Makers of packaging dies need narrow slots burnt through plywood and plastic board, into which they press steel cutting and creasing rules. A slot that is too wide drops its rule and one that is too tight bends it, so the width must be the same everywhere on the board. Small die shops now buy slotted boards from outside and wait days for them. They need a laser die board cutting machine of their own that one person can load and run.

The work gives off tarry smoke and loose cut-outs. The shop supplies an extraction hose of 150 mm, cooling water by 10 mm hose and compressed air by 6 mm tube. It will fence the machine, a Class 4 laser under IEC 60825-1, and needs a connection for the fence's gate and stop buttons. The controls must be able to stand apart from the moving parts.

The maker is a small metal fabricator. At this volume there is no money for casting patterns or press dies, and two fitters do all the assembly.

| Target | Value |
|---|---|
| Volume | 60 a year |
| Selling price | about €35,000, without chiller, compressor and extractor |
| Cutting field | 1,200 × 900 mm |
| Boards | 3 to 20 mm thick, up to 50 kg |
| Laser power | 400 W |
| Slots, set by the rules | 0.45, 0.71, 1.05 and 1.42 mm |
| Repeat positioning | 0.05 mm |
| Rapid speed, both directions | 10 m/min |
| Supply | 220 V single-phase, 4 kW |
| Floor, with every movement and the controls | at most 4.0 × 3.4 m |
| Mass | at most 1,300 kg |

The designer's answer:

**What an even slot asks for**

Wood absorbs the 10.6 µm light of a CO2 laser well, so that is the source. Its beam spreads as it travels. If the path to the lens changes, so do the focused spot and the slot. This decides what moves.

| Layout | For | Against |
|---|---|---|
| Head moves both ways over a still board | Least floor | Path changes by up to 1,200 + 900 = 2,100 mm |
| Head moves across, board along | Less floor | Path still changes by 900 mm |
| Board moves both ways under a fixed head | Constant path, still mirrors | Most floor; about 300 kg moves |

I take the third. With the console beside it, it sweeps about 3.52 × 2.99 m, which the floor limit allows.

A portal over the table would have to span its 2.88 m sweep. An arm from one column needs 1,520 mm from column face to beam, and leaves three sides open for loading. The table's rear edge then stops 167 mm short of the column. The power cabinet stands under the column and under part of that sweep.

**400 W inside a 1.9 m arm**

A metal-tube source of this power would take most of the selling price. Two sealed 200 W glass tubes serve instead. Each holds 2.6 m of discharge, folded into 1,360 mm, so both lie inside the arm.

Two beams side by side through one lens would meet only at its focus and part again above and below it, so the slot would not keep its shape. The tubes are polarised, so I roll them 90° apart. A polarising combiner reflects one beam and passes the other along the same line. A water-cooled dump takes what it rejects.

The arm is a welded box: two 80 × 40 × 4 chords below, two 40 × 40 × 3 above, 396 mm between centres, and 2 mm skins. The chords alone give I ≈ 9.0 × 10⁷ mm⁴, so 100 N at the beam moves it F L³/3EI ≈ 0.006 mm in bending. Shear across the open hatches and the give of the column foot add more than that, which is to be tested.

**Slot width from lens height**

Two passes side by side would double the time for wide slots. Instead the lens moves up and down on its own screw. With a 127 mm lens and a beam about 10 mm wide, the cone opens 0.08 mm per millimetre, so 1.42 mm needs about 18 mm of defocus. The 60 mm stroke covers that and the board's thickness. Over 20 mm of board the same cone opens 1.6 mm; trial cuts must show whether the slot's walls hold it in, or a longer lens is needed. The nozzle rises with the lens, which weakens the air jet on wide slots.

**A board hung inside its carriage**

The lower carriage runs along the arm and the table runs across it. The board hangs from the table on two ledges, 753 mm above the floor and between the lower rails. Stops 904 mm apart and a 906 mm stroke make its sweep 1,810 mm. The nearest parts, the upright legs of the nut arms, leave 1,824 mm: 7 mm a side.

Hand screws clamp the board, so the table needs no cable or air. At 500 N a screw, 16 mm from the wall, and with only 60 mm of the 3 mm ledge sharing the load, bending is 8,000/90 = 89 MPa, against 235 MPa at yield.

One clamp bar slides on 20 mm rods for different board lengths. Half the board and the bar put about 185 N on each rod, which could sag up to 6 mm over its 1.37 m. Glides under the bar therefore meet the table's sides after 0.5 mm, and the rods only guide. A sensor in the head stops the travel if the bar comes too near.

**Two screws for the long axis**

The lower rails are 1,880 mm apart but each side's blocks only 350 mm, so a drive on one side could rack the carriage. A central screw would lie in the beam and the smoke outlet. One screw therefore runs beside each rail, both on the same step pulses.

A 10 mm lead gives 10 m/min at 1,000 rpm. The 25 mm screw, 1,344 mm between supports and with a root of about 21 mm, whirls near 2,200 rpm. A 5 mm lead would need 2,000 rpm, too close.

| Axis | Needed at 2 m/s² (masses estimated) | Rated thrust |
|---|---|---|
| Travel | 300 kg: 600 N plus friction | 2 × 1,350 N |
| Cross | 146 kg: 290 N plus friction | 1,350 N |
| Focus | 2 kg: 20 N weight, 4 N to accelerate | 720 N, with brake |

Thrust is 2.4 N m × 2π × 0.9/0.010 m. Spinning up a travel screw takes a further ½ × 4.9 kg × (0.0125 m)² × 1,257 rad/s² ≈ 0.5 N m of its motor's 2.4 N m. The margin stays large, but one motor size lets three drives share housing, coupling, tail block and nut bracket. The couplings take 12 N m against a 7.2 N m peak. A pair of angular contact bearings takes the thrust at the motor end; the tail bearing floats as the screw warms.

**Straight seats on welded frames**

Cast beds need patterns, which the brief rules out. Welded tube moves as it cools, so base, carriage and table are stress-relieved, and only then are their raised pads, block seats and nut arms milled and drilled. Each nut bracket has a 2 mm shim and 0.5 mm of float each way, and is tightened where the nut runs free.

| Pieces | Material | Process |
|---|---|---|
| Frames | S235 tube and bar | sawn, drilled, welded, powder coated |
| Rail pads, block seats, nut arms | S235 bar and angle | milled after welding |
| Covers, skirts, panels | DC01, 1.5 and 2 mm | laser cut, many folded; louvres turret punched |
| Housings, tail blocks and nut brackets of the three large drives | C45 | milled |
| Focus drive housing | aluminium 6061-T6 | milled |
| Clamp bars | aluminium 6061-T6 | sawn and drilled; sliding bar bored |
| Clamp rods | hardened shaft steel | cut, lead-in ground, chromed |
| Tube saddles | acetal, 20 mm | milled |
| Lens tube and barrel; nozzle | aluminium 6061-T6; brass C360 | turned |
| Beam stop | aluminium 6061-T6, 10 mm | laser cut, anodised |

Rails, ball screws, servos, tubes, optics and electrical units are bought, except one small interface board.

**Smoke, scrap and the spent beam**

Below the board the beam spreads to about three times its width at the lens, then meets a plate sloping at 45° in the exhaust's draught. Cut-outs that pass the 68 mm smoke cup or the two wider openings beside it slide off the plate into a drawer whose near edge is 88 mm from the beam's axis; the rest stay on the bed and must be cleared by hand. Tar and scrap can catch fire there: a flame detector and extinguisher must be added. Filtered air blown into the cabinet leaves partly along the beam path and keeps smoke off the mirrors.

**Cables, water and stopping**

Only the leads of the cross motor and its switches and an earth lead run to the carriage, in a chain of 63 mm bend radius, about eight cable diameters. A bulkhead parts the water from drives and supplies, and the mains inlet sits above the water unions.

Stop button, interlock socket and four cover switches act on one two-channel relay, which cuts drives and lasers. A key switch enables the lasers alone, so the table can jog with them dead. The console stands on casters at the end of a hose; a 20 mm plate keeps its weight low.

**Assembly and service**

Base and cabinet are bolted together first. Then come bed, lower rails, travel drives, carriage, cross drive, table and clamps, and last arm, optics, head, covers and console. The three large drives are built on the bench and set down on dowels. The optical bench slides in through the arm's rear hatch. A tube, at 1,360 mm, does not go straight out of the 1,244 mm side openings, so it leaves by the rear too.

**Check against the brief**

| Target | Verdict |
|---|---|
| Field | Met: 1,200 × 900 between limit switches |
| Boards | Clamps take 1 to 25 mm: met; 50 kg: to be tested for sag. With the balls near one end, 3 mm plywood (6 GPa, 700 kg/m³) could sag 10 mm, and the front sill and side covers lie 8 mm below: to be worked out, and 2 mm glide strips laid on them if it touches |
| Loading by one person | Missed at 50 kg, twice the reference mass of ISO 11228-1: a lifting aid must be added |
| 400 W | Met at the tubes; combiner, mirrors and lens take a few percent before the board |
| Slot widths, repeat positioning | To be tested |
| 10 m/min | Met: 1,000 rpm of the motors' 3,000 |
| 4 kW | Met: lasers 3,400 W and controls 150 W leave 450 W for slow cutting moves; rapids run with the beam off |
| Floor | Met: 3.52 × 2.99 m, or 3.15 m wide with the scrap drawer drawn right out |
| Mass | Met by estimate, about 1,000 to 1,100 kg; to be weighed |
| Services, interlock | Met: 150, 10 and 6 mm; six-pole socket |
| Class 4 laser | Missed: IEC 60825-1 also asks for a built-in beam shutter, which the model lacks and which must be added |
| 60 a year | Served by having no patterns or dies; two fitters have about four working days a machine, and their hours are still to be worked out |
| Price | Not costed, which must be done before release; served by glass tubes, hand clamps and shared drives |

Trade-offs and open points:

- About 54 mm at each clamped end cannot be cut, so the full 1,200 mm needs a 1,308 mm board.
- The carriage's 50 mm side bars overhang their blocks by 673 mm. With the table central, a corner load of 360 N bends that overhang 0.33 mm, and half as much again at the end of the cross travel. I estimate about 1 mm of settling in all, still to be measured. Four ball units under the board are set 1 mm low to match.
- The lower rails lie in an open slot and rely on their wipers; a trial in smoke must show whether they need bellows.
- The cutting zone is open and has shear points, so the machine must not run without the shop's fence.

design.py (build123d, millimetres) builds the pieces and their assembly, and ends with product, the parts list, where each made piece names the folder of its shop programs. Part 1 of 6:

FILE: design.py
"""Fixed-beam 400 W laser die board cutter: a 1200 x 900 cross table carries the board under a head on a rigid arm."""

import functools
import itertools
import math
from types import SimpleNamespace as Sizes

from build123d import *

# X runs along the arm towards the column and Y across it; the beam comes down at X = Y = 0.

X, Y, Z = Vector(1, 0, 0), Vector(0, 1, 0), Vector(0, 0, 1)
BOTH = (-1, 1)
PITCH = {3: 0.5, 4: 0.7, 5: 0.8, 6: 1, 8: 1.25, 10: 1.5, 12: 1.75, 16: 2}
CLEAR = {3: 3.4, 4: 4.5, 5: 5.5, 6: 6.6, 8: 9, 10: 11, 16: 18}
LEAD_IN, CORNER_R = 0.5, 4

# Sheet and tube; sections are (width, height, wall)
SHEET, SKIN, WELD_GAP, TUBE_R, LONG_FOLD = 1.5, 2, 0.2, 6, 3
BASE_TUBE, LIGHT_TUBE, ARM_TUBE = (60, 60, 5), (40, 40, 3), (80, 40, 4)
RAIL_TUBE, OUTRIGGER_TUBE, BEAM_TUBE, SIDE_TUBE = (80, 80, 5), (60, 40, 5), (80, 50, 5), (60, 30, 4)
TAB, TAB_T, TAB_HOLE, TAB_DEPTH, PANEL_GAP = 32, 5, 17, 4, 1.5
PAN_DEPTH, PAN_RECESS, PANEL_LEDGE = 20, 6, 15
DEVICE_HOLE, GLAND_HOLE, GROMMET_HOLE = 22.4, 40.5, 36

# Table base
FLOOR_GAP, BASE_X, BASE_Y, BASE_TOP = 80, 720, 790, 715
BASE_W = BASE_TUBE[0]
POST_X, POST_Y, BASE_MID = BASE_X - BASE_W / 2, BASE_Y - BASE_W / 2, (FLOOR_GAP + BASE_TOP) / 2
BAY_W, BAY_H, BAY_Z = POST_X - BASE_W, BASE_TOP - FLOOR_GAP - 2 * BASE_W, FLOOR_GAP + BASE_W
FRONT_BAY = (2 * (BASE_Y - BASE_W), BAY_H)
FOOT_PLATE, FOOT_X, FOOT_Y = (100, 40, 16), 640, 720
BED_TOP, BED_SCREWS = BASE_TOP + SKIN, (-600, -200, 200, 600)
DOOR, DOOR_FACE, DOOR_Z, PIVOT_IN, PIVOT_D = (620, 450, 24), -787, BAY_Z + 1.6, 12, 8
PIVOT_X, PIVOT_Y = -POST_X / 2 + DOOR[0] / 2 - PIVOT_IN, DOOR_FACE + PIVOT_IN
LOCK_X, LOCK_Z, LOCK_DEPTH, CAM_T = -612, 452, 30, 3
SMOKE_XS, SMOKE_Y, SMOKE_H, SMOKE_Z = (-400, 220), 200, 570, BAY_Z + SKIN  # inside of the smoke box
DRAWER, DRAWER_X, DRAWER_PLAY = (310, 920, 110), -243, 2  # it faces the door
TUNNEL = (DRAWER[1] - 2 * SMOKE_Y - SHEET, DRAWER[0] + 2 * (DRAWER_PLAY + SHEET), DRAWER[2] + DRAWER_PLAY + SHEET)
BEAM_STOP, BEAM_STOP_AT, BEAM_STOP_SLOPE = (460, 2 * SMOKE_Y, 10), (52, 0, 428), 45
BED_EDGE = 650  # beyond it the tow arm reaches down to the energy chain
BED_SCREW_YS = (-POST_Y, BED_EDGE - LIGHT_TUBE[0] / 2)
DUCT_D, DUCT_X, DUCT_Z, DUCT_L = 150, -280, 340, 620  # spigot for a 150 mm exhaust hose
RING, RING_BAND, RING_TOP, RING_POSTS = (420, 860, 6), 90, 745, (330, 600)
CUP_D, CUP_BORE, CUP_H, CUP_FLARE, CUP_SCREWS, SUPPORT_D = 98, 68, 6, 4, 86, 24
SUPPORT_H = RING_TOP - RING[2] - BED_TOP
BALL_YS, BALL_UNIT = (-310, -160, 160, 310), (22, 12)  # ball units (cup and ball) carry the board along X = 0, where no ledge ever comes
LEDGE_SAG = 1  # the ledges settle by this under the table's weight
TRAVEL_PORT, PORT_Z, SWITCH_WAY_X, SWITCH_WAY_D = 620, 626, -780, 12  # cable ways into the skirts
PARTITION_X, PARTITION_PORTS = BASE_X - BASE_W + 10, (-276, -232)  # ports for the travel axis's leads and for the energy chain's
CHAIN, CHAIN_L, CHAIN_R, CHAIN_Y, CHAIN_Z = (50, 25), 825, 63, 690, 585  # energy chain: outside section, length, bend radius, and the middle of its upper run
CHAIN_END, CHAIN_SCREWS = 40, [(0, s * 12) for s in BOTH]
TROUGH, TROUGH_Z = (800, 2 * (BASE_Y - BASE_W - CHAIN_Y), 30), CHAIN_Z - 2 * CHAIN_R - CHAIN[1] / 2 - SHEET
TOW_T, TOW_XS, TOW_Y = 4, (-35, 15), 724

# Skirt
SKIRT_X, SKIRT_Y, SKIRT_FLOOR, SKIRT_TOP, SKIRT_SILL, SKIRT_LIP = 830, 985, 605, 825, 745, 40
SKIRT_Z, SKIRT_SCREW_Y, CAP_Y = SKIRT_FLOOR - SKIN, 900, 770

# Profile rails: rail width and height, block height, length and width, block holes, and screws
GUIDE_25 = Sizes(w=23, h=22, top=40, under=5.5, block=(84, 48), holes=(35, 35), screw=6, sunk=9, tap=8, length=1650)
GUIDE_20 = Sizes(w=20, h=17.5, top=30, under=4.6, block=(77, 44), holes=(36, 32), screw=5, sunk=8.5, tap=6, length=1600)
GUIDE_15 = Sizes(w=15, h=15, top=28, under=4.3, block=(61, 34), holes=(26, 26), screw=4, sunk=5.3, tap=5, length=150)
RAIL_PITCH, PAD_YS, PAD_T, PAD_SHOULDER = 60, (-13, 17), 14.5, 3.5
TRAVEL_SEAT, CROSS_SEAT = (90, 80, 10.5), (60, 50, 6)  # welded pads for the guide blocks
SWITCH, SWITCH_HOLES, SWITCH_GAP, DOG, HOME_IN = (30, 12, 11), 16, 2, (30, 12), 60  # a dog's edge trips a switch at its middle
TRAVEL_SWITCH_OFF, CROSS_SWITCH_OFF, OVERRUN = 26, 26, 3  # from the rails; from a limit switch to its buffer

# Travel axis, along the arm
FIELD, TRAVEL_POSE, RAIL_Y, SIDE_Y = (1200, 900), 33, 940, 915
TRAVEL, CROSS = (stroke + 2 * OVERRUN for stroke in FIELD)
TRAVEL_LIMIT, CROSS_LIMIT = ((stroke + DOG[0]) / 2 for stroke in FIELD)
RAIL_BEAM_Y, RAIL_BEAM_Z = RAIL_Y, SKIRT_FLOOR + OUTRIGGER_TUBE[1]
TRAVEL_RAIL_Z = RAIL_BEAM_Z + RAIL_TUBE[1] + PAD_T
TRAVEL_BLOCKS = 175
TRAVEL_DOG_X = (TRAVEL_SEAT[0] + DOG[0]) / 2 - TRAVEL_BLOCKS
TRAVEL_SWITCHES = [TRAVEL_DOG_X + x for x in (-TRAVEL_LIMIT, HOME_IN - TRAVEL_LIMIT, TRAVEL_LIMIT)]
SIDE_BAR, GUSSET_T, CARRIAGE_Z, FRONT_BEAM_X, REAR_BEAM_X = 50, 8, 750, -815, 740
CARRIAGE_X, BEAM_SPAN = (FRONT_BEAM_X + REAR_BEAM_X) / 2, REAR_BEAM_X - FRONT_BEAM_X
SIDE_BAR_Z, CARRIAGE_IN = TRAVEL_RAIL_Z + GUIDE_25.top + TRAVEL_SEAT[2], SIDE_Y - SIDE_BAR / 2
FASCIA, FASCIA_SCREWS = (880, 90), (-405, 405)
FASCIA_Y = FASCIA[0] / 2 + 1

# Cross axis and table
CROSS_BLOCKS, CROSS_SWITCHES = 300, (-CROSS_LIMIT, CROSS_LIMIT - HOME_IN, CROSS_LIMIT)
CROSS_RAIL_Z = CARRIAGE_Z + BEAM_TUBE[1] + PAD_T
TABLE_Z, TABLE_Y, COVER_DROP, COVER_SCREWS = CROSS_RAIL_Z + GUIDE_20.top + CROSS_SEAT[2], 985, 56, (-840, -480, 480, 840)
TABLE_TOP, TABLE_SIDE_Z = TABLE_Z + BEAM_TUBE[1] + SHEET, TABLE_Z + 6
TABLE_SIDE_TOP = TABLE_SIDE_Z + SIDE_TUBE[1]

# Board clamps: boards 1 to 25 thick, up to 1308 long, and 900 wide over the whole cross stroke
ROD_D, ROD_Z, ROD_BLOCK_X, ROD_BLOCK, ROD_BLOCK_SCREWS = 20, 914, -680, (20, 50, 45), 36
BAR, CLAMP_BAR_H, FIXED_BAR_X, COLLAR_D, COLLAR_T = (40, 1900, 35), 40, 716, 48, 12
CLAMP_BAR_X, ROD_FROM = ROD_BLOCK_X + (ROD_BLOCK[0] + BAR[0]) / 2, ROD_BLOCK_X - 18
COVER_SCREW_IN = REAR_BEAM_X - FIXED_BAR_X
ROD_BORE, BUSH, BUSH_FLANGE, BUSH_SCREWS = ROD_D + 0.1, (32, 42), (54, 38, 8), (24, 36)  # LMH20UU linear ball bush
LOCK_COLLAR, LOCK_HUB = (52, 16), (30, 6)
LOCK_BORE, LOCK_MOUTH = ROD_D + 1, 1
LOCK_RISE = (LOCK_BORE - ROD_BORE) / 2  # the collar stands above the rod's axis: its bore lies close under the rod and clear at the sides
HANDLE = Sizes(d=12, rise=48, length=200, drop=40, r=18, thread=15, y=870)
HANGER_L, HANGER_T, HANGER_SCREWS, LEDGE = 840, 3, (-360, -120, 120, 360), 30
BOARD_Z, BOARD_PLAY, BOARD_STOP = CARRIAGE_Z + HANGER_T, 2, (50, 30, 25)
LUG, LUG_Z, LUG_YS, CLAMP_REACH = (25, 30, 12), 788, (-390, -130, 130, 390), 16
CLAMP_SCREW_L, CLAMP_KNOB, CLAMP_PAD = 45, (20, 12), (18, 8, 2.5)  # pad: diameter, height and floor
HEAD_ROOM = 54  # from the beam to a hanger's wall at either buffer; lugs and knobs then clear the lens barrel by 10
BAR_RANGE = FIXED_BAR_X - CLAMP_BAR_X - BAR[0] - 4 * HANGER_T - 2 * HEAD_ROOM  # the stop collars keep the head's room between the hangers
GLIDE, GLIDE_X, GLIDE_Y = (20, 7), -8, 938

# Ball screw drives, measured along the screw from the motor's face
BIG = Sizes(motor=80, motor_l=140, pilot=70, motor_holes=63.6, motor_screw=6, flange=8, shaft=19, shaft_l=35,  # 750 W servo face
            housing=110, half=48, up=40, down=40, wall=15, window=(76, 26, 10), throat=44, coupling=(40, 15, 65), pinch=(5, 16, 14, 5),
            bearing=(20, 47, 14), ring=28.6, shoulder=40, cap=8, cap_holes=44, cap_screw=5, lock=(32, 8), tip=(17, 45),
            screw=25, lead=10, nut=(40, 85), nut_flange=(62, 48, 12), nut_circle=51, nut_angles=(45, 90, 135, 225, 270, 315), nut_screw=6)
SMALL = Sizes(motor=60, motor_l=125, pilot=50, motor_holes=49.5, motor_screw=5, flange=7, shaft=14, shaft_l=30,  # 200 W servo face
              housing=76, half=35, up=30, down=55, wall=10, window=(56, 17, 7), throat=32, coupling=(30, 14, 48), pinch=(3, 12, 10.5, 4),
              bearing=(8, 22, 7), ring=12.4, shoulder=19, cap=6, cap_holes=26, cap_screw=4, lock=(15, 6), tip=(6, 34),
              screw=12, lead=5, nut=(24, 40), nut_flange=(40, 30, 10), nut_circle=32, nut_angles=(60, 120, 240, 300), nut_screw=4)
NUT_START, SCREW_SPARE, TAIL_GAP, PILOT_DEPTH = 136, 136, 2, 4
TAIL_JOURNAL, CIRCLIP_GROOVE, CIRCLIP = 19, (19, 1.3), (24, 1.2)  # BF20 screw end, for a circlip DIN 471 20 x 1.2
BEARING_NIP = 0.3  # the outer rings stand proud of the housing, so that the cap clamps them
BRACKET, BRACKET_BOLTS, SHIM_T = (70, 90, 64), (30, 56), 2
ARM_SEAT = BRACKET[2] / 2 + SHIM_T
TAIL_L, TAIL_BOLT, HOUSING_BOLTS, BOLT_Y, BOLT_SEAT = 32, 22, (30, 62), 37, 8
BUFFER, BUFFER_Y, SCREW_PAD, ARM_WALL, ARM_L = (20, 30), 36, (110, 100, 12), 10, 60
CARRIAGE_ARM, CARRIAGE_ARM_HEEL, TABLE_ARM = (120, 60), 72, (90, 50)
ARM_FACING, ARM_COUNTERBORE = 1, (16, 4.5)  # a nut arm's underside is faced on its weldment
ARM_T = ARM_WALL - ARM_FACING
DOWEL, DOWEL_X, DOWEL_IN = (6, 20), 44, 8
GUARD_SCREW_X, GUARD_TOP, GUARD_ROOF = 90, 850, 88
TRAVEL_MOTORS = [(-686, s * (RAIL_BEAM_Y - (RAIL_TUBE[0] + SCREW_PAD[1]) / 2), RAIL_BEAM_Z + SCREW_PAD[2] + BIG.down) for s in BOTH]  # one beside each rail, so that the carriage cannot rack
TRAVEL_SCREW_Y, CARRIAGE_ARM_Z = TRAVEL_MOTORS[1][1], TRAVEL_MOTORS[1][2] + ARM_SEAT
CROSS_MOTOR = (FRONT_BEAM_X + (BEAM_TUBE[0] + SCREW_PAD[1]) / 2, 633, CARRIAGE_Z + SCREW_PAD[2] + BIG.down)

# Power cabinet
END_X, CAB_Y, CAB_TOP, COLUMN_X, CAP_T = 2025, 365, 700, 1520, 10
CAB_W = LIGHT_TUBE[0]
CAB_X, CAB_MID, CAB_H = (BASE_X + END_X) / 2, (FLOOR_GAP + CAB_TOP) / 2, CAB_TOP - FLOOR_GAP - 2 * CAB_W
CAB_POST_Y, CAB_IN = CAB_Y - CAB_W / 2, 2 * (CAB_Y - CAB_W)
DRIVE_BAY, DRIVE_BAY_X = COLUMN_X - BASE_X - CAB_W, (COLUMN_X + BASE_X + CAB_W) / 2
METER_BAY, METER_BAY_X, METER_RECESS = END_X - COLUMN_X - 2 * CAB_W, (END_X + COLUMN_X) / 2, 12
CAB_FEET, CAB_BOLTS, DECK_BEARERS = (880, 1540, 1970), 150, (-290, 0, 290)
LOUVRE, LOUVRE_PITCH, LOUVRE_COUNT = (100, 18, 6), (205, 38), (3, 11)
METERS, METER, METER_STUDS = ((-58, 178), (80, 178)), (68, 62, 48), (50, 44)
ROCKERS, HOSE_PORT, END_PORT, END_PORT_D = ((-58, 120), (80, 120), (-87, 68), (-29, 68)), (-150, -208), (230, -165), 60
TOGGLES, TOGGLE_HOLE = [(u, v + 22) for u, v in ROCKERS[2:]], 6.2
SERVICES = dict(mains=(-130, 100), isolator=(-130, 190), interlock=(-60, 215),  # all that is live lies above all that is wet
                water_in_1=(20, -170), water_out_1=(80, -170), water_in_2=(20, -110), water_out_2=(80, -110), air=(150, -170))
BULKHEAD_TOP, DRAINS, DRAIN_D, FAN_FILTER_T = 530, (340, 560), 20, 10
FAN, FAN_BORE, FAN_HOLES, FAN_AT, GRILLE_SLOT, GRILLE_PITCH = (120, 38), 116, 105, (60, 130), 6, 9
PLATE_EARTH, PANEL_EARTH, LUG_REACH, STUD_FLANGE = (275, -215), (-70, 40), 18, 1.5
PLATE_Y, PLATE_H, PLATE_T, CAB_FLOOR_Z, EAR = 50, 474, 4, 103, 10  # electrical plate and floor
# Units on the electrical plate and the cabinet's floors: width, height, depth, and their places
SERVO_DRIVE = Sizes(size=(70, 160, 170), at=((-315, 128), (-230, 128), (-145, 128)))
FOCUS_DRIVE = Sizes(size=(45, 160, 135), at=((-72, 128),))
CONTROLLER = Sizes(size=(190, 120, 40), at=((60, 128),))
WIRE_DUCT = Sizes(size=(660, 40, 50), at=(0, 0), holes=((-280, 0), (0, 0), (280, 0)))
DIN_RAIL = Sizes(size=(490, 35, 7.5), at=(10, -128), holes=((-220, -128), (10, -128), (240, -128)))  # EN 60715
BREAKER = Sizes(size=(36, 82, 70), at=((215, -128),))
CONTROL_BREAKER = Sizes(size=BREAKER.size, at=((-48, -128),))
FILTER = Sizes(size=(58, 90, 45), at=((320, -128),))
CONTACTOR = Sizes(size=(45, 80, 90), at=((160, -128), (105, -128), (50, -128)))
SAFETY_RELAY = Sizes(size=(24, 100, 110), at=((-8, -128),))
SUPPLY_24 = Sizes(size=(98, 160, 32), at=((-295, -128),))
TERMINALS = Sizes(size=(150, 50, 40), at=((-150, -128),))
HV_SUPPLY = Sizes(size=(300, 170, 100), at=((-180, -215), (180, -215)))
FLOW_SWITCH = Sizes(size=(32, 90, 36), at=((-90, 150), (-40, 150)))
AIR_SET = Sizes(size=(56, 120, 110), at=((-160, 150),))
BOARD, BOARD_AT, BOARD_HOLES, STANDOFF = (110, 80, 1.6), (260, 128), (100, 70), 12
BOARD_SUPPLY, BOARD_LINK, BOARD_INPUTS, BOARD_OUTPUTS = (-32, 26), (-44, 0), [(x, -28) for x in (-30, -10, 10, 30)], ((5, 26), (30, 26))

# Column and arm
ARM_X, ARM_Y, ARM_Z, HEIGHT, COLUMN_Z, PLATE_12 = 125, 210, 990, 1450, CAB_TOP + CAP_T, 12
ARM_IN = ARM_Y - SKIN
CHORD_Y, CHORD_TOP, UPPER_CHORD_Z = ARM_IN - CAB_W / 2, ARM_Z + SKIN + ARM_TUBE[0], HEIGHT - SKIN - CAB_W
CHORD_FROM, LOWER_CHORD_TO, UPPER_CHORD_TO = ARM_X + PLATE_12, END_X - SKIN - ARM_TUBE[0], END_X - 5
STRUT_XS, LOWER_TIES, UPPER_TIES = (340, 1740), (660, 1580), (340, 1040, 1740)
COLUMN_BOLTS, RISER = [(x, y) for x in (-205, 205) for y in (-120, -40, 40, 120)], (280, 240)
LONG_COVER, LONG_COVER_AT = (1280, 265), (1040, 1272)
UPPER_COVER, UPPER_COVER_Z, LOWER_COVER, LOWER_COVER_Z = (330, 268), 1269, (330, 320), 931
THROAT_COVER, THROAT_COVER_Z, COVER_LAP, CLINCH_HOLE = (340, 180), 865, (18, 30), 6.4
LABEL, LABEL_X, LABEL_ZS = (150, 104), 282, (1343, 1238)
GUARD_ANGLE, GUARD_L, GUARD_HEEL, GUARD_SWITCH_AT = (40, 20, 5), 80, 15, 30

# Optical bench
BEAM_Z, TUBE_D, TUBE_L, TUBE_X, TUBE_Y, TUBE_ROLL = 1270, 90, 1360, 1290, 80, 45
COMBINER_X, STEERING_X, COMBINER_SHIFT = 455, 560, 1.5  # the combiner moves the beam that passes through it aside
DUMP, DUMP_Y, DUMP_SCREWS, DUMP_BARBS = (40, 60, 95), 85, (-18, 18), (-12, 16)
BENCH, BENCH_X, BENCH_TOP, BENCH_T = (1400, 284, 35), 1090, 1200, 4
SADDLE_XS = (TUBE_X - TUBE_L / 4, TUBE_X + TUBE_L / 4)
BENCH_POSTS = ((LOWER_TIES[0], 0), (LOWER_TIES[1], -115), (LOWER_TIES[1], 115))
SADDLE_T, SADDLE_SCREWS, SADDLE_FEET, SADDLE_LUG, SADDLE_GAP, LINER = 20, (-55, 55), (-120, 120), 29, 4, 3
SADDLE_FIXINGS, DUMP_FIXINGS = [(x, y) for x in SADDLE_XS for y in SADDLE_FEET], [(COMBINER_X, DUMP_Y + y) for y in DUMP_SCREWS]
MOUNT_H, OPTIC, MIRROR_PLATE, SPRING_L, MOUNT_T = 40, (30, 3), 56, 10, 6
OPTIC_SEAT, APERTURE, APERTURE_FLARE, RETAINER_T = OPTIC[0] + 0.2, 26, 2.5, 1
OPTIC_NIP = 0.15  # the optic stands proud of its plate, so that the retainer presses on it
ADJUSTERS, RETAINER_SCREWS, MOUNT_SCREWS = ((-20, -20), (-20, 20), (20, 20)), (-21, 21), ((16, -16), (16, 16))
LOCK_SCREWS, MOUNT, BEAM_HOLES, BEAM_HOLE_D = ((-9, -20), (9, 20)), (70, 45, 72), (-17, 17), 28
# Each beam is steered twice: the near one by its mirror and the combiner, the far one by two mirrors
BENCH_OPTICS = {name: Pos(x, y, BEAM_Z) * Rot(0, 0, turn) for name, x, y, turn in (
    ("near mirror", COMBINER_X, -TUBE_Y, 45), ("combiner", COMBINER_X, 0, 225), ("far mirror", STEERING_X, TUBE_Y, -45), ("middle mirror", STEERING_X, COMBINER_SHIFT, 135))}

# Head
HEAD_X, HEAD_PLATE, HEAD_TOP = ARM_X - 10, (290, 390, 10), 1385
HEAD_COVER, HEAD_BEVEL, HEAD_LUGS, HEAD_LUG_Y = (195, 250, 335), 85, (1084, 1198), 137
HEAD_BOLTS, HEAD_PORT_Z, HEAD_PORT_D = [(y, z) for y in (-112, 112) for z in (1075, 1365)], 1345, 40
FOCUS, FOCUS_RAIL_Z, FOCUS_BLOCK_Z, FOCUS_MOTOR = 60, 1130, 1100, (HEAD_X - SMALL.down, 70, 1246)
FOCUS_DOG_D, FOCUS_DOG_Y, FOCUS_STOP_H, FOCUS_TRIP, COVER_SWITCH, FLAG_T = 14, 25, 21, 5, (-112, 1150), 3
FOCUS_STOPS = [(FOCUS_DOG_Y, FOCUS_BLOCK_Z + z) for z in (-FOCUS_DOG_D, FOCUS + FOCUS_DOG_D)]
HEAD_SWITCHES = [*((-FOCUS_DOG_Y, FOCUS_BLOCK_Z + z) for z in (-FOCUS_TRIP, FOCUS + FOCUS_TRIP)), COVER_SWITCH]
HOUSING_SCREWS = [(x, y) for x in (24, 50) for y in (-24, 24)]
SLIDE_Z, SLIDE_T, SLIDE_PLATE_T, SLIDE_SCREWS = 1062, 20, 10, (-18, 42)
FOCUS_NUT_BORE = SMALL.nut[0] + 0.5  # the nut floats in it, and is tightened where it runs free
SLIDE_X = HEAD_X - GUIDE_15.top - SLIDE_PLATE_T
SHELF_Z, BRACKET_T, BRACKET_SCREWS, SLEEVE_SCREWS = 1215, 4, ((-66, 1255), (-66, 1295)), 36
NOZZLE_Z, BARREL_Z, LENS_Z, BARREL_TOP, LENS_TUBE_Z, LENS_TUBE_TOP = 757, 787, 878, 907, 893, 1095
LENS_TUBE_D, LENS_TUBE_BORE, BARREL_D, TUBE_THREAD, NOZZLE_THREAD, FINE, AIR_Z = 35, 25, 48, 32, 20, 1.5, 812
LENS_TUBE_SEAT, TUBE_THREAD_L, RELIEF, RELIEF_DEPTH, LOCK_RING = LENS_TUBE_D + 0.1, 27, 3, 1.2, (42, 10)
BARREL_L, NOZZLE_H, NOZZLE_CONE = BARREL_TOP - BARREL_Z, BARREL_Z - NOZZLE_Z, ((4, 0), (17, 18))
BARREL_SHAPE = [(17, 0), (18, 1), (18, 34), (BARREL_D / 2, 40), (BARREL_D / 2, 104), (20, 108), (20, BARREL_L)]
LENS, LENS_POCKET, LENS_SEAT, LENS_RING, BARREL_RELIEF = (25.4, 3), 25.6, LENS_Z - BARREL_Z, (20, 9), TUBE_THREAD + 0.5
LENS_RIM, SEAL_GROOVE = LENS_SEAT + LENS[1] - 0.5, (22.4, 1.2)  # the lens squeezes a 19 x 1.5 O-ring by a fifth
AIR_WAY = (0, BARREL_SHAPE[1][0] + 16)  # the air tube comes down to its elbow here
NOZZLE_THREAD_L, NOZZLE_TAP, NOZZLE_CHAMBER, ORIFICE = 8, 15, (12, 12), 2.5
SLEEVE_D, SLEEVE_BORE, SLEEVE_L, SLEEVE_FLANGE = LENS_TUBE_BORE - 5, 16, 130, (46, 4)
HEAD_FLOOR_Z, HEAD_FLOOR_DROP, HEAD_FLOOR_SCREWS = 1047, 48, [(s * 90, 1022) for s in BOTH]
BAR_SENSOR = (-HEAD_ROOM - 2 * HANGER_T - OVERRUN, -45)  # it sees the clamp bar's edge and stops the travel, wherever the bar is set

# Pedestal
PEDESTAL_AT, PEDESTAL_TURN, PLINTH, PLINTH_T, CASTER_H, CASTERS = (1695, -1386), -4, (420, 305, 47), 2, 68, (350, 250)
POST_TUBE, POST_AT, KNEE_Z, NECK_L, LEAN, PEDESTAL_PORT_Z = (100, 150, 2), 50, 822, 158, 30, 190
PLINTH_TOP, CASTER_PLATE_T, POST_WINDOW = CASTER_H + PLINTH[2], 20, (70, 120)
CONSOLE, KEYPAD, KEYPAD_AT, KEYPAD_SCREWS = (195, 300, 95), (100, 160, 8), (-30, -40), (80, 136)
STOP_AT, BUTTON_X, BUTTON_PITCH = (-25, 95), 58, 45

STEEL, DC01, GALVANISED, C45, ALUMINIUM = "mild steel S235", "steel DC01", "galvanised steel DX51D", "steel C45", "aluminium 6061-T6"
CREAM, RED, BLACK, DARK_GREY = "#f1eee6 paint", "#ee2a0c paint", "#17181c paint", "#3a3a42 paint"
BLACKENED, ZINC, RED_ANODISED, BLACK_ANODISED = "blackened steel", "zinc steel", "#b0183a anodised aluminium", "black anodised aluminium"
PIECES = {}


def listed(entry):
    """Enters a piece in the parts list, under its function's name."""
    def enter(make):
        make = functools.cache(make)
        make.piece = make.__name__.removeprefix("make_").replace("_", " ").capitalize()
        PIECES[make.piece] = entry if "bought" in entry else {"folder": make.__name__.removeprefix("make_"), **entry}
        return make
    return enter


def made(material, finish, **more):
    return listed({"material": material, "finish": finish, **more})


def bought(name, finish="steel", **more):
    return listed({"bought": name, "finish": finish, **more})


def thread(male, d, start, end, pitch=None):
    return {"male": male, "d": d, "pitch": pitch or PITCH[d], "from": list(start), "to": list(end)}


# ---------------------------------------------------------------- Features, added to the piece that is being built

def at(origin, z=Z, x=X):
    return Plane(origin, x_dir=x, z_dir=z).location


def corners(length, width, centre=(0, 0)):
    return [(centre[0] + i * length / 2, centre[1] + j * width / 2) for i, j in ((-1, -1), (1, -1), (1, 1), (-1, 1))]


def block(xs, ys, zs, mode=Mode.ADD):
    """A box between two limits on each axis; a single number is a width about zero."""
    spans = [s if isinstance(s, tuple) else (-s / 2, s / 2) for s in (xs, ys, zs)]
    with Locations(tuple(sum(s) / 2 for s in spans)):
        Box(*(abs(b - a) for a, b in spans), mode=mode)


def boss(d, points, way, length, mode=Mode.ADD):
    with Locations(*(Plane(p, z_dir=way).location for p in points)):
        Cylinder(d / 2, length, align=(Align.CENTER, Align.CENTER, Align.MIN), mode=mode)


def holes(d, points, way, depth):
    boss(d, points, way, depth, Mode.SUBTRACT)


def blind_taps(d, points, way, depth):
    holes(d, points, way, depth)
    holes(round(d - PITCH[d] + 0.01, 1), points, way, depth + 3 * PITCH[d])


def countersinks(d, points, way, depth):
    """Holes for ISO 10642 heads."""
    holes(CLEAR[d], points, way, depth)
    with Locations(*(Plane(p, z_dir=way).location for p in points)):
        Cone(1.12 * d, d / 2, 0.62 * d, align=(Align.CENTER, Align.CENTER, Align.MIN), mode=Mode.SUBTRACT)


def slab(outline, t, plane=Plane.XY, r=0, mode=Mode.ADD):
    with BuildSketch(plane) as face:
        Polygon(*outline, align=None)
        if r:
            fillet(face.vertices(), r)
    extrude(face.sketch, t, dir=plane.z_dir, mode=mode)


def window(outline, t, plane=Plane.XY, r=5):
    slab(outline, t, plane, r, Mode.SUBTRACT)


def turned(profile, axis=Axis.Z):
    """A body of revolution from (radius, place along the axis) points."""
    with BuildSketch(Plane.XZ) as half:
        Polygon(*(profile if axis == Axis.Z else [p[::-1] for p in profile]), align=None)
    revolve(half.sketch, axis)


def tube(section, length, plane=Plane.YZ):
    """Rectangular tube, half its length to each side of the plane."""
    w, h, wall = section
    with BuildSketch(plane) as ring:
        RectangleRounded(w, h, TUBE_R)
        RectangleRounded(w - 2 * wall, h - 2 * wall, TUBE_R - wall, mode=Mode.SUBTRACT)
    extrude(ring.sketch, length / 2, both=True)


def mitred_tube(section, length):
    """One side of a mitred frame, its long face towards -Y."""
    tube(section, length)
    for s in BOTH:
        split(bisect_by=Plane((s * (length - section[0]) / 2, 0, 0), z_dir=(s, 1, 0)), keep=Keep.BOTTOM)


def angle(w, h, wall, length, corner=(0, 0, 0), x=Y, z=X):
    slab([(0, 0), (w, 0), (w, wall), (wall, wall), (wall, h), (0, h)], length, Plane(corner, x_dir=x, z_dir=z))


def edge(origin, out, up=Z):
    """Where a flange leaves a sheet: a point on its underside, the way out, and the side on which the metal lies."""
    return Plane(origin, x_dir=out, z_dir=up)


def bend(root, width, degrees, t, r=None):
    """A bend, its inside radius one thickness unless given; gives the plane on which the sheet goes on."""
    r = r or t
    axis = Axis(root.origin + root.z_dir * (t + r if degrees > 0 else -r), root.y_dir * (-1 if degrees > 0 else 1))
    with BuildSketch(Plane(root.origin + root.z_dir * t / 2, x_dir=root.y_dir, z_dir=root.x_dir)) as section:
        Rectangle(width, t)
    revolve(section.sketch, axis, abs(degrees))
    origin, out, up = (v.rotate(Axis((0, 0, 0), axis.direction), abs(degrees)) for v in (root.origin - axis.position, root.x_dir, root.z_dir))
    return edge(axis.position + origin, out, up)


def flange(root, width, degrees, length, t, wider=0, r=None):
    """A bend and the flat after it; gives the flat's far edge."""
    flat = bend(root, width, degrees, t, r)
    slab(corners(length, width + wider, (length / 2, 0)), t, flat)
    return edge(flat.origin + flat.x_dir * length, flat.x_dir, flat.z_dir)


def channel(length, width, height, t):
    block(length, width - 4 * t, (0, t))
    for s in BOTH:
        flange(edge((0, s * (width / 2 - 2 * t), 0), Y * s), length, 90, height - 2 * t, t)


def pan(length, width, height, t=SHEET):
    """A tray by its outside sizes, its face on Z = 0, its four walls meeting corner to corner."""
    block(length - 4 * t, width - 4 * t, (0, t))
    for way, reach, across in ((X, length, width), (-X, length, width), (Y, width, length), (-Y, width, length)):
        flange(edge(way * (reach / 2 - 2 * t), way), across - 4 * t, 90, height - 2 * t, t, wider=2 * (t - WELD_GAP))


def corner_holes(size, centre=(0, 0)):
    return corners(size[0] - 2 * TAB_HOLE, size[1] - 2 * TAB_HOLE, centre)


def panel(size, t=SHEET, gap=PANEL_GAP, r=2):
    """A flat cover with an M5 screw at each corner."""
    slab(corners(size[0] - 2 * gap, size[1] - 2 * gap), t, r=r)
    holes(CLEAR[5], corner_holes(size), Z, t)


def hatch(size, plane):
    """The opening behind an arm cover, with holes for its four clinch nuts."""
    window(corners(size[0] - 2 * COVER_LAP[0], size[1] - 2 * COVER_LAP[1]), SKIN, plane, 10)
    holes(CLINCH_HOLE, [plane.from_local_coords(p) for p in corner_holes(size)], plane.z_dir, SKIN)


def rail_holes(guide):
    count = int((guide.length - 30) // RAIL_PITCH) + 1
    return [(k - (count - 1) / 2) * RAIL_PITCH for k in range(count)]


def ear_holes(*units):
    return [(x, y + s * (unit.size[1] / 2 + EAR)) for unit in units for x, y in unit.at for s in BOTH]


def nut_holes(drive):
    return [(drive.nut_circle / 2 * math.cos(math.radians(a)), drive.nut_circle / 2 * math.sin(math.radians(a))) for a in drive.nut_angles]


def on_x(x, points):
    return [(x, *p) for p in points]


def on_z(z, points):
    return [(*p, z) for p in points]


def seat(d, mouth, way, depth, lead_in=LEAD_IN):
    """A bore with a lead-in."""
    holes(d, [mouth], way, depth)
    with Locations(Plane(mouth, z_dir=way).location):
        Cone(d / 2 + lead_in, d / 2, lead_in, align=(Align.CENTER, Align.CENTER, Align.MIN), mode=Mode.SUBTRACT)


# ---------------------------------------------------------------- Table base

@made(STEEL, CREAM)
def make_base_sill():
    with BuildPart() as p:
        mitred_tube(BASE_TUBE, 2 * BASE_X)
        holes(PIVOT_D, [(PIVOT_X, PIVOT_Y + POST_Y, BASE_W / 2)], -Z, BASE_TUBE[2])
    return p.part


@made(STEEL, CREAM)
def make_base_header():
    with BuildPart() as p:
        mitred_tube(BASE_TUBE, 2 * BASE_X)
        holes(5, [(x, 0, BASE_W / 2) for x in BED_SCREWS], -Z, BASE_TUBE[2])
    return p.part


@made(STEEL, CREAM)
def make_base_end_rail():
    with BuildPart() as p:
        mitred_tube(BASE_TUBE, 2 * BASE_Y)
    return p.part


@made(STEEL, CREAM)
def make_base_cross_member():
    with BuildPart() as p:
        tube(BASE_TUBE, FRONT_BAY[0])
    return p.part


@made(STEEL, CREAM)
def make_bed_bearer():
    with BuildPart() as p:
        tube(LIGHT_TUBE, 2 * (BASE_X - BASE_W))
        holes(5, [(x, 0, LIGHT_TUBE[1] / 2) for x in BED_SCREWS], -Z, LIGHT_TUBE[2])
    return p.part


@made(STEEL, CREAM)
def make_base_post():
    with BuildPart() as p:
        tube(BASE_TUBE, BAY_H, Plane.XY)
    return p.part


@made(STEEL, CREAM)
def make_base_rear_post():  # the cabinet bolts to it
    with BuildPart() as p:
        tube(BASE_TUBE, BAY_H, Plane.XY)
        for side, d in ((1, CLEAR[10]), (-1, 25)):  # nut and socket pass the inner wall
            holes(d, [(side * BASE_W / 2, (BASE_W - CAB_W) / 2, s * CAB_BOLTS) for s in BOTH], X * -side, BASE_TUBE[2])
    return p.part


@made(STEEL, CREAM)
def make_door_lintel():
    with BuildPart() as p:
        tube(BASE_TUBE, BAY_W)
        holes(PIVOT_D, [(PIVOT_X + POST_X / 2, PIVOT_Y + POST_Y, -BASE_W / 2)], Z, BASE_TUBE[2])
    return p.part


OUTRIGGER_L = RAIL_BEAM_Y + RAIL_TUBE[0] / 2 - BASE_Y


@made(STEEL, CREAM)
def make_outrigger():
    with BuildPart() as p:
        tube(OUTRIGGER_TUBE, OUTRIGGER_L, Plane.YZ.offset(OUTRIGGER_L / 2))
        holes(5, [(SKIRT_SCREW_Y - BASE_Y + s * 45, 0, -OUTRIGGER_TUBE[1] / 2) for s in BOTH], Z, OUTRIGGER_TUBE[2])
    return p.part


@made(STEEL, CREAM)
def make_rail_beam():
    with BuildPart() as p:
        tube(RAIL_TUBE, GUIDE_25.length)
        holes(3, [(x + s * SWITCH_HOLES / 2, -TRAVEL_SWITCH_OFF, RAIL_TUBE[1] / 2) for x in TRAVEL_SWITCHES for s in BOTH], -Z, RAIL_TUBE[2])
        holes(SWITCH_WAY_D, [(SWITCH_WAY_X, -TRAVEL_SWITCH_OFF, RAIL_TUBE[1] / 2)], -Z, RAIL_TUBE[1])
    return p.part


# Base, carriage and table are stress-relieved as weldments; then all their pads are milled, drilled and reamed in one set-up for each side.

def rail_pad(guide):
    """Seat for a profile rail, with a shoulder to lay it against."""
    block(guide.length, PAD_YS, (0, PAD_T))
    block(guide.length, (guide.w / 2, PAD_YS[1]), (0, PAD_T + PAD_SHOULDER))
    blind_taps(guide.screw, [(x, 0, PAD_T) for x in rail_holes(guide)], -Z, 9)


@made(STEEL, CREAM)
def make_travel_rail_pad():
    with BuildPart() as p:
        rail_pad(GUIDE_25)
    return p.part


def screw_pad():
    """Seat for a drive housing or a tail block, with its bolts and two dowels."""
    block((0, SCREW_PAD[0]), SCREW_PAD[1], (0, SCREW_PAD[2]))
    holes(8, [(x, s * BOLT_Y) for x in HOUSING_BOLTS for s in BOTH], Z, SCREW_PAD[2])
    holes(DOWEL[0], [(DOWEL_X, s * BOLT_Y) for s in BOTH], Z, SCREW_PAD[2])


@made(STEEL, CREAM)
def make_screw_pad():
    with BuildPart() as p:
        screw_pad()
    return p.part


@made(STEEL, CREAM)
def make_foot_plate():
    with BuildPart() as p:
        block(*FOOT_PLATE[:2], (0, FOOT_PLATE[2]))
        holes(16, [(0, 0)], Z, FOOT_PLATE[2])
    return p.part


@made(STEEL, CREAM)
def make_panel_tab():  # welded into each corner of an opening
    with BuildPart() as p:
        slab([(3, 0), (TAB, 0), (TAB, 20), (20, TAB), (0, TAB), (0, 3)], TAB_T, Plane.XY.offset(-TAB_T))
        holes(5, [(TAB_HOLE, TAB_HOLE)], -Z, TAB_T)
    return p.part


def panel_ledge(length):
    """Flat bar along an opening, which carries the panel's edge and shuts the gap behind it."""
    block(length, (0, PANEL_LEDGE), (-TAB_T, 0))


@made(STEEL, CREAM)
def make_front_ledge():
    with BuildPart() as p:
        panel_ledge(1200)
    return p.part


@made(STEEL, CREAM)
def make_bay_ledge():
    with BuildPart() as p:
        panel_ledge(DRIVE_BAY - 2 * CAB_W)
    return p.part


@made(STEEL, CREAM)
def make_end_ledge():
    with BuildPart() as p:
        panel_ledge(CAB_IN - 2 * CAB_W)
    return p.part


@made(STEEL, CREAM)
def make_service_ledge():
    with BuildPart() as p:
        panel_ledge(METER_BAY - 2 * CAB_W)
    return p.part


@made(DC01, CREAM)
def make_side_panel():
    with BuildPart() as p:
        pan(BAY_W, BAY_H, PAN_DEPTH)
    return p.part


@made(DC01, CREAM)
def make_duct_panel():
    with BuildPart() as p:
        pan(BAY_W, BAY_H, PAN_DEPTH)
        holes(DUCT_D + 0.1, [(DUCT_X + POST_X / 2, DUCT_Z - BASE_MID)], Z, SHEET)
    return p.part


REAR_BAY = BASE_Y - BASE_W - CAB_Y


@made(DC01, CREAM)
def make_rear_panel():
    with BuildPart() as p:
        pan(REAR_BAY, BAY_H, PAN_DEPTH)
    return p.part


@made(DC01, CREAM)
def make_partition():  # shuts the cabinet's electrical bay off from the base, which the operator opens for the scrap
    with BuildPart() as p:
        block(2 * (CAB_Y - BASE_W), BAY_H, (0, SKIN))
        holes(GROMMET_HOLE, [(y, PORT_Z - BASE_MID) for y in PARTITION_PORTS], Z, SKIN)
    return p.part


@made(DC01, BLACK)
def make_front_panel():
    with BuildPart() as p:
        panel(FRONT_BAY, SKIN)
        holes(GROMMET_HOLE, [(s * TRAVEL_PORT, PORT_Z - BASE_MID) for s in BOTH], Z, SKIN)
    return p.part


@made(DC01, CREAM)
def make_door():
    w, h, depth = DOOR
    with BuildPart() as p:
        pan(w, h, depth)
        holes(PIVOT_D + 0.3, [(PIVOT_IN - w / 2, -h / 2, PIVOT_IN)], Y, h)
        holes(DEVICE_HOLE, [(-POST_X / 2 - LOCK_X, LOCK_Z - DOOR_Z - h / 2)], Z, SHEET)
    return p.part


@made(STEEL, ZINC)
def make_lock_cam():  # its square hole fits the lock's 8 mm spindle
    with BuildPart() as p:
        slab(corners(48, 18, (14, 0)), CAM_T, r=6)
        window(corners(8.2, 8.2), CAM_T, r=0)
    return p.part


@made(DC01, CREAM)
def make_smoke_box_back():
    with BuildPart() as p:
        block(SMOKE_XS, (0, SMOKE_H), (0, SHEET))
        holes(DUCT_D + 0.1, [(DUCT_X, DUCT_Z - SMOKE_Z)], Z, SHEET)
    return p.part


@made(DC01, CREAM)
def make_smoke_box_side():
    with BuildPart() as p:
        block(2 * (SMOKE_Y + SHEET), (0, SMOKE_H), (0, SHEET))
    return p.part


@made(DC01, CREAM)
def make_smoke_box_floor():  # it runs on under the drawer to the door's sill
    with BuildPart() as p:
        block((SMOKE_XS[0] - 12, SMOKE_XS[1] + BASE_W / 2), 2 * SMOKE_Y + 20, (0, SKIN))
        block((SMOKE_XS[0] - 12, DRAWER_X + TUNNEL[1] / 2 + 10), (10 - POST_Y, 0), (0, SKIN))
    return p.part


@made(DC01, CREAM)
def make_smoke_box_front():
    with BuildPart() as p:
        block(SMOKE_XS, (0, SMOKE_H), (0, SHEET))
        block((SMOKE_XS[0], DRAWER_X + TUNNEL[1] / 2 - SHEET), (0, TUNNEL[2] - SHEET), (0, SHEET), Mode.SUBTRACT)
    return p.part


@made(DC01, CREAM)
def make_drawer_tunnel():  # guides the drawer to the door and keeps it from tipping
    with BuildPart() as p:
        channel(*TUNNEL, SHEET)
    return p.part


@made(ALUMINIUM, BLACK_ANODISED)
def make_beam_stop():  # takes the spent beam in the exhaust's draught; scrap slides off it into the drawer, clear of the beam
    length, width, t = BEAM_STOP
    with BuildPart() as p:
        slab(corners(length - 2 * PANEL_GAP, width - 2 * PANEL_GAP), t, r=2)
        countersinks(5, on_z(t, corner_holes(BEAM_STOP)), -Z, t)
    return p.part


@made(STEEL, CREAM)
def make_exhaust_duct():
    with BuildPart() as p:
        boss(DUCT_D, [(0, 0)], Z, DUCT_L)
        holes(DUCT_D - 2 * SHEET, [(0, 0)], Z, DUCT_L)
    return p.part


@made(GALVANISED, ZINC)
def make_scrap_drawer():
    with BuildPart() as p:
        pan(*DRAWER)
        window(corners(100, 26, (0, 75)), SHEET, Plane.XZ.offset(DRAWER[1] / 2 - SHEET), 12)
    return p.part


@made(DC01, CREAM)
def make_cable_trough():  # the energy chain rolls in it
    with BuildPart() as p:
        channel(*TROUGH, SHEET)
        holes(CLEAR[4], [(x + POST_X - TROUGH[0] / 2, y) for x, y in CHAIN_SCREWS], Z, SHEET)
    return p.part


BED_POSTS = [*corners(*RING_POSTS), *((0, y) for y in BALL_YS)]


@made(DC01, BLACK)
def make_bed_sheet():
    with BuildPart() as p:
        slab(corners(2 * BASE_X - 4, BASE_Y - 2 + BED_EDGE, (0, (BED_EDGE + 2 - BASE_Y) / 2)), SKIN, r=4)
        window(corners(RING[0] - 2 * RING_BAND, 270), SKIN, r=10)
        block(RING[0], 24, (0, SKIN))
        boss(CUP_D, [(0, 0)], Z, SKIN)
        holes(CLEAR[5], [(x, y) for x in BED_SCREWS for y in BED_SCREW_YS], Z, SKIN)
        holes(CLEAR[6], BED_POSTS, Z, SKIN)
        holes(CUP_BORE + 2, [(0, 0)], Z, SKIN)
        holes(CLEAR[4], [(s * CUP_SCREWS / 2, 0) for s in BOTH], Z, SKIN)
    return p.part


@made(STEEL, BLACK)
def make_support_ring():
    w, length, t = RING
    with BuildPart() as p:
        slab(corners(w, length), t, r=80)
        window(corners(w - 2 * RING_BAND, length - 2 * RING_BAND), t, r=40)
        countersinks(6, on_z(t, corners(*RING_POSTS)), -Z, t)
    return p.part


def spacer(d, length):
    turned([(0, 0), (d / 2 - LEAD_IN, 0), (d / 2, LEAD_IN), (d / 2, length - LEAD_IN), (d / 2 - LEAD_IN, length), (0, length)])


@made(ALUMINIUM, "aluminium")
def make_support_post():
    with BuildPart() as p:
        spacer(SUPPORT_D, SUPPORT_H)
        holes(6, [(0, 0)], Z, SUPPORT_H)
    return p.part


@made(ALUMINIUM, "aluminium")
def make_smoke_cup():  # flared, and so low that a cut-out from the thickest board drops clear
    bore, r = CUP_BORE / 2, CUP_D / 2
    with BuildPart() as p:
        turned([(bore, 0), (r, 0), (r, CUP_H - 1), (r - 1, CUP_H), (bore + CUP_FLARE, CUP_H), (bore, CUP_H - CUP_FLARE)])
        holes(4, [(s * CUP_SCREWS / 2, 0) for s in BOTH], Z, CUP_H)
    return p.part


def travel_cover(foot_y):
    """A Z of sheet from the bed to the rail beam, which keeps tar off what lies below."""
    block(2 * BASE_X, 30, (0, SHEET))
    riser = flange(edge((0, 15, 0), Y), 2 * BASE_X, 90, SKIRT_SILL - BED_TOP - 4 * SHEET, SHEET)
    flange(riser, 2 * BASE_X, -90, RAIL_BEAM_Y - RAIL_TUBE[0] / 2 - abs(foot_y) - 15, SHEET)
    holes(CLEAR[5], [(x, 0) for x in BED_SCREWS], Z, SHEET)


@made(DC01, BLACK)
def make_screw_cover():
    with BuildPart() as p:
        travel_cover(BED_SCREW_YS[0])
    return p.part


@made(DC01, BLACK)
def make_chain_cover():  # over the far screw and the energy chain
    with BuildPart() as p:
        travel_cover(BED_SCREW_YS[1])
    return p.part


# ---------------------------------------------------------------- Skirt

SKIRT_H, EAR_Y = SKIRT_TOP - SKIRT_Z, SKIRT_Y - SKIRT_LIP


@made(DC01, RED)
def make_side_skirt():
    length, back = 2 * (SKIRT_X - SHEET), LONG_FOLD + SKIN
    with BuildPart() as p:
        block(length, (back, SKIRT_Y - BASE_Y - 2), (0, SKIN))
        face = flange(edge((0, back, 0), -Y), length, 90, SKIRT_H - 2 * back, SKIN, r=LONG_FOLD)
        flange(face, length, 90, SKIRT_LIP - back, SKIN, r=LONG_FOLD)
        holes(CLEAR[5], [(x, SKIRT_Y - SKIRT_SCREW_Y + s * 45) for x in (-POST_X, 0, POST_X) for s in BOTH], Z, SKIN)
    return p.part


@made(STEEL, RED, folder="panel_tab")
def make_skirt_tab():
    return make_panel_tab()


SKIRT_TABS = ((SKIRT_Y - SKIN, SKIRT_TOP - SKIN, -1, -1), (SKIRT_Y - SKIN, SKIRT_FLOOR, -1, 1), (BASE_Y + 2, SKIRT_FLOOR, 1, 1))
SKIRT_HOLES = [(y + i * TAB_HOLE, z + j * TAB_HOLE - SKIRT_Z) for y, z, i, j in SKIRT_TABS]
STAY = (SKIRT_SILL - SKIRT_FLOOR - 5, 3)
CAP_HOLES = [*SKIRT_HOLES, (SKIRT_HOLES[2][0], SKIN + STAY[0] - TAB_HOLE)]


@made(STEEL, RED)
def make_skirt_stay():  # takes a rear cap's two inner screws
    height, t = STAY
    with BuildPart() as p:
        block(30, (0, height), (0, t))
        holes(5, [(0, TAB_HOLE), (0, height - TAB_HOLE)], Z, t)
    return p.part


@made(DC01, RED)
def make_front_skirt():
    sill = SKIRT_SILL - SKIRT_Z - 2 * SHEET
    half = [(SKIRT_Y, 0), (SKIRT_Y, SKIRT_H), (EAR_Y, SKIRT_H), (EAR_Y, sill - 8), (BASE_Y, sill - 8), (BASE_Y, sill)]
    with BuildPart() as p:
        slab(half + [(-u, v) for u, v in half[::-1]], SHEET)
        flange(edge((0, sill, 0), Y), 2 * BASE_Y, 90, SKIRT_X - BASE_X - 5, SHEET)
        holes(CLEAR[5], [(s * u, v) for u, v in SKIRT_HOLES for s in BOTH], Z, SHEET)
    return p.part

@made(DC01, RED)
def make_near_skirt_cap():
    sill, root = SKIRT_SILL - SKIRT_Z, CAP_Y + 2 * SHEET
    with BuildPart() as p:
        slab([(u - CAP_Y, v) for u, v in ((root, 0), (SKIRT_Y, 0), (SKIRT_Y, SKIRT_H), (EAR_Y, SKIRT_H), (EAR_Y, sill), (root, sill))], SHEET)
        flange(edge((2 * SHEET, sill / 2, 0), -X), sill, 90, SKIRT_X - BASE_X - 5, SHEET)
        holes(CLEAR[5], [(u - CAP_Y, v) for u, v in CAP_HOLES], Z, SHEET)
    return p.part


@made(DC01, RED)
def make_far_skirt_cap():
    near = make_near_skirt_cap()
    with BuildPart() as p:
        add(near)
        mirror(about=Plane.YZ, mode=Mode.REPLACE)
    return p.part


# ---------------------------------------------------------------- Ball screw drives

def housing(drive):
    """Motor pilot at one end, coupling window in the middle, seat for a pair of angular contact bearings at the other."""
    # Pilot and seat may lie 0.05 out of line; the double disc coupling takes 0.2.
    end, half, r = drive.window
    face = drive.housing - BEARING_NIP
    block((0, face), 2 * drive.half, (-drive.down, drive.up))
    window(corners(end - drive.wall, 2 * half, ((end + drive.wall) / 2, 0)), drive.up + half, Plane.XY.offset(-half), r)
    seat(drive.pilot, (0, 0, 0), X, PILOT_DEPTH)
    holes(drive.throat, [(0, 0, 0)], X, drive.wall + r)
    seat(drive.bearing[1], (face, 0, 0), -X, 2 * drive.bearing[2] - BEARING_NIP)
    holes(drive.shoulder, [(drive.housing, 0, 0)], -X, drive.housing - end + r)
    blind_taps(drive.motor_screw, on_x(0, corners(drive.motor_holes, drive.motor_holes)), X, 2 * drive.motor_screw + 2)
    blind_taps(drive.cap_screw, on_x(face, corners(drive.cap_holes, drive.cap_holes)), -X, 10)


def dowel_holes(x):
    mouths = [(x, s * BOLT_Y, -BIG.down) for s in BOTH]
    holes(DOWEL[0] + 0.02, mouths, Z, DOWEL_IN + 2)
    holes(DOWEL[0] - 0.2, mouths, Z, DOWEL_IN + 4)


@made(C45, BLACKENED)
def make_drive_housing():
    bolts = [(x, s * BOLT_Y, BIG.up) for x in HOUSING_BOLTS for s in BOTH]
    with BuildPart() as p:
        housing(BIG)
        holes(CLEAR[8], bolts, -Z, BIG.up + BIG.down)
        holes(14, bolts, -Z, BIG.up - BOLT_SEAT)
        dowel_holes(DOWEL_X)
    return p.part


@made(STEEL, BLACKENED)
def make_bearing_cap():
    with BuildPart() as p:
        slab(corners(2 * BIG.half, 64), BIG.cap, r=6)
        holes(BIG.shoulder, [(0, 0)], Z, BIG.cap)
        holes(CLEAR[5], corners(BIG.cap_holes, BIG.cap_holes), Z, BIG.cap)
        holes(6, [(BUFFER_Y, 0)], Z, BIG.cap)
    return p.part


@made(C45, BLACKENED)
def make_tail_block():  # the 6204 floats in its bore
    top = BRACKET[2] / 2
    bolts = [(TAIL_BOLT, s * BOLT_Y, top) for s in BOTH]
    with BuildPart() as p:
        block((0, TAIL_L), 2 * BIG.half, (-BIG.down, top))
        seat(BIG.bearing[1], (0, 0, 0), X, TAIL_L)
        holes(CLEAR[8], bolts, -Z, top + BIG.down)
        holes(14, bolts, -Z, top - BOLT_SEAT)
        blind_taps(6, [(0, BUFFER_Y, 0)], X, 9)
        dowel_holes(TAIL_BOLT + HOUSING_BOLTS[0] - DOWEL_X)
    return p.part


@made(C45, BLACKENED)
def make_nut_bracket():  # takes a 2510 flanged ball nut
    length, width, height = BRACKET
    with BuildPart() as p:
        block(length, width, height)
        seat(BIG.nut[0], (-length / 2, 0, 0), X, length)
        blind_taps(BIG.nut_screw, on_x(-length / 2, nut_holes(BIG)), X, 10)
        blind_taps(8, on_z(height / 2, corners(*BRACKET_BOLTS)), -Z, 14)
    return p.part


@made("stainless steel 304", "stainless steel")
def make_nut_shim():  # chosen at assembly, so that the nut runs at the screw's height
    with BuildPart() as p:
        slab(corners(BRACKET[0], 76), SHIM_T, r=3)
        holes(CLEAR[8], corners(*BRACKET_BOLTS), Z, SHIM_T)
    return p.part


def nut_arm(size, heel):
    """The nut bracket floats in the clearance holes, and is tightened where the nut runs free."""
    bolts = on_z(ARM_T, corners(*BRACKET_BOLTS))
    angle(*size, ARM_WALL, ARM_L, (-ARM_L / 2, -heel, -ARM_FACING))
    split(bisect_by=Plane.XY)
    holes(CLEAR[8], bolts, -Z, ARM_T)
    holes(ARM_COUNTERBORE[0], bolts, -Z, ARM_COUNTERBORE[1])


# ---------------------------------------------------------------- Carriage

@made(STEEL, BLACK)
def make_carriage_side_bar():  # drawn for the near side; the far one lies upside down
    inner_row = SIDE_Y - RAIL_Y + GUIDE_25.holes[1] / 2
    with BuildPart() as p:
        block(BEAM_SPAN + BEAM_TUBE[0], SIDE_BAR, SIDE_BAR)
        holes(CLEAR[6], [(TRAVEL_POSE - CARRIAGE_X + s * TRAVEL_BLOCKS + k * GUIDE_25.holes[0] / 2, inner_row, -SIDE_BAR / 2) for s in BOTH for k in BOTH], Z, SIDE_BAR)
    return p.part


@made(STEEL, BLACK)
def make_travel_seat():  # sets its block outboard of the board's sweep
    length, width, t = TRAVEL_SEAT
    with BuildPart() as p:
        block(length, (RAIL_Y - CARRIAGE_IN - width, RAIL_Y - CARRIAGE_IN), (0, t))
        holes(CLEAR[6], corners(*GUIDE_25.holes), Z, t)
    return p.part


@made(STEEL, BLACK)
def make_carriage_beam():
    with BuildPart() as p:
        tube(BEAM_TUBE, 2 * (CARRIAGE_IN - GUSSET_T))
        holes(3, [(x + s * SWITCH_HOLES / 2, -CROSS_SWITCH_OFF, BEAM_TUBE[1] / 2) for x in CROSS_SWITCHES for s in BOTH], -Z, BEAM_TUBE[2])
        holes(5, [(s * FASCIA_Y + x, BEAM_TUBE[0] / 2, 0) for x in FASCIA_SCREWS for s in BOTH], -Y, BEAM_TUBE[2])
    return p.part


@made(DC01, BLACK)
def make_carriage_fascia():  # two on each beam close the gap under the table; its origin lies between its screws
    with BuildPart() as p:
        slab(corners(*FASCIA, (0, (FASCIA[1] - BEAM_TUBE[1]) / 2)), SHEET, r=2)
        holes(CLEAR[5], [(x, 0) for x in FASCIA_SCREWS], Z, SHEET)
    return p.part


@made(STEEL, BLACK)
def make_carriage_gusset():
    with BuildPart() as p:
        block(BEAM_TUBE[0], (0, SIDE_BAR_Z + SIDE_BAR - CARRIAGE_Z - 6), (0, GUSSET_T))
    return p.part


TRAVEL_DOG_Z, CROSS_DOG_Z = (z - PAD_T + SWITCH[2] + SWITCH_GAP for z in (TRAVEL_RAIL_Z, CROSS_RAIL_Z))


@made(STEEL, BLACK)
def make_travel_dog():
    with BuildPart() as p:
        block(*DOG, (0, SIDE_BAR_Z - TRAVEL_DOG_Z))
    return p.part


@made(STEEL, BLACK)
def make_cross_dog():
    with BuildPart() as p:
        block(*DOG, (0, TABLE_Z - CROSS_DOG_Z))
    return p.part


@made(STEEL, BLACK)
def make_cross_rail_pad():
    with BuildPart() as p:
        rail_pad(GUIDE_20)
    return p.part


@made(STEEL, BLACK)
def make_cross_screw_pad():
    with BuildPart() as p:
        screw_pad()
        for s in BOTH:
            blind_taps(4, [(GUARD_SCREW_X, s * SCREW_PAD[1] / 2, SCREW_PAD[2] / 2)], Y * -s, 9)
    return p.part


@made(DC01, BLACK)
def make_cross_screw_guard():  # wall and roof over screw and coupling; the table's arm runs under the roof
    length, height = tail_pad_end(CROSS), GUARD_TOP - CARRIAGE_Z - 2 * SHEET
    with BuildPart() as p:
        block(length, (0, height), (-SHEET, 0))
        flange(edge((0, height, -SHEET), Y), length, -90, GUARD_ROOF - 2 * SHEET, SHEET)
        holes(CLEAR[4], guard_screws(), -Z, SHEET)
    return p.part


def guard_screws():
    return [(s * (tail_pad_end(CROSS) / 2 - GUARD_SCREW_X), SCREW_PAD[2] / 2) for s in BOTH]


@made(STEEL, BLACK)
def make_carriage_arm():  # takes a ball nut; it passes under the board and rises outside its sweep
    with BuildPart() as p:
        nut_arm(CARRIAGE_ARM, CARRIAGE_ARM_HEEL)
    return p.part


@made(STEEL, BLACK)
def make_tow_arm():  # from the far carriage arm down to the energy chain; its origin is on its web, level with its top
    t, (x0, x1), arm_x = TOW_T, TOW_XS, CARRIAGE_ARM_X - TRAVEL_POSE
    toe, drop = TRAVEL_SCREW_Y + CARRIAGE_ARM_HEEL - CARRIAGE_ARM[0] - TOW_Y, CARRIAGE_ARM_Z + ARM_T - CHAIN_Z - CHAIN[1] / 2
    with BuildPart() as p:
        slab([(x0, t), (x1, t), (x1, 20), (arm_x + 10, 20), (arm_x + 10, toe), (arm_x - ARM_L / 2, toe), (x0, 50)], t, Plane.XY.offset(-t))
        web = flange(edge(((x0 + x1) / 2, t, -t), -Y), x1 - x0, -90, drop - 4 * t, t)
        flange(web, x1 - x0, 90, 52, t)
        holes(CLEAR[4], [(x, CHAIN_Y + y - TOW_Y, -drop) for x, y in CHAIN_SCREWS], Z, t)
    return p.part


# ---------------------------------------------------------------- Table and board clamps

@made(STEEL, BLACK)
def make_table_beam():
    w, h, wall = BEAM_TUBE
    screws = [q for s in BOTH for q in corners(*GUIDE_20.holes, (s * CROSS_BLOCKS, 0))]
    with BuildPart() as p:
        tube(BEAM_TUBE, 2 * (TABLE_Y - 4))
        holes(CLEAR[5], on_z(-h / 2, screws), Z, wall)
        holes(13, on_z(h / 2, screws), -Z, wall)  # the driver's way to the block screws
        holes(5, [(x, COVER_SCREW_IN, h / 2) for x in COVER_SCREWS], -Z, wall)
    return p.part
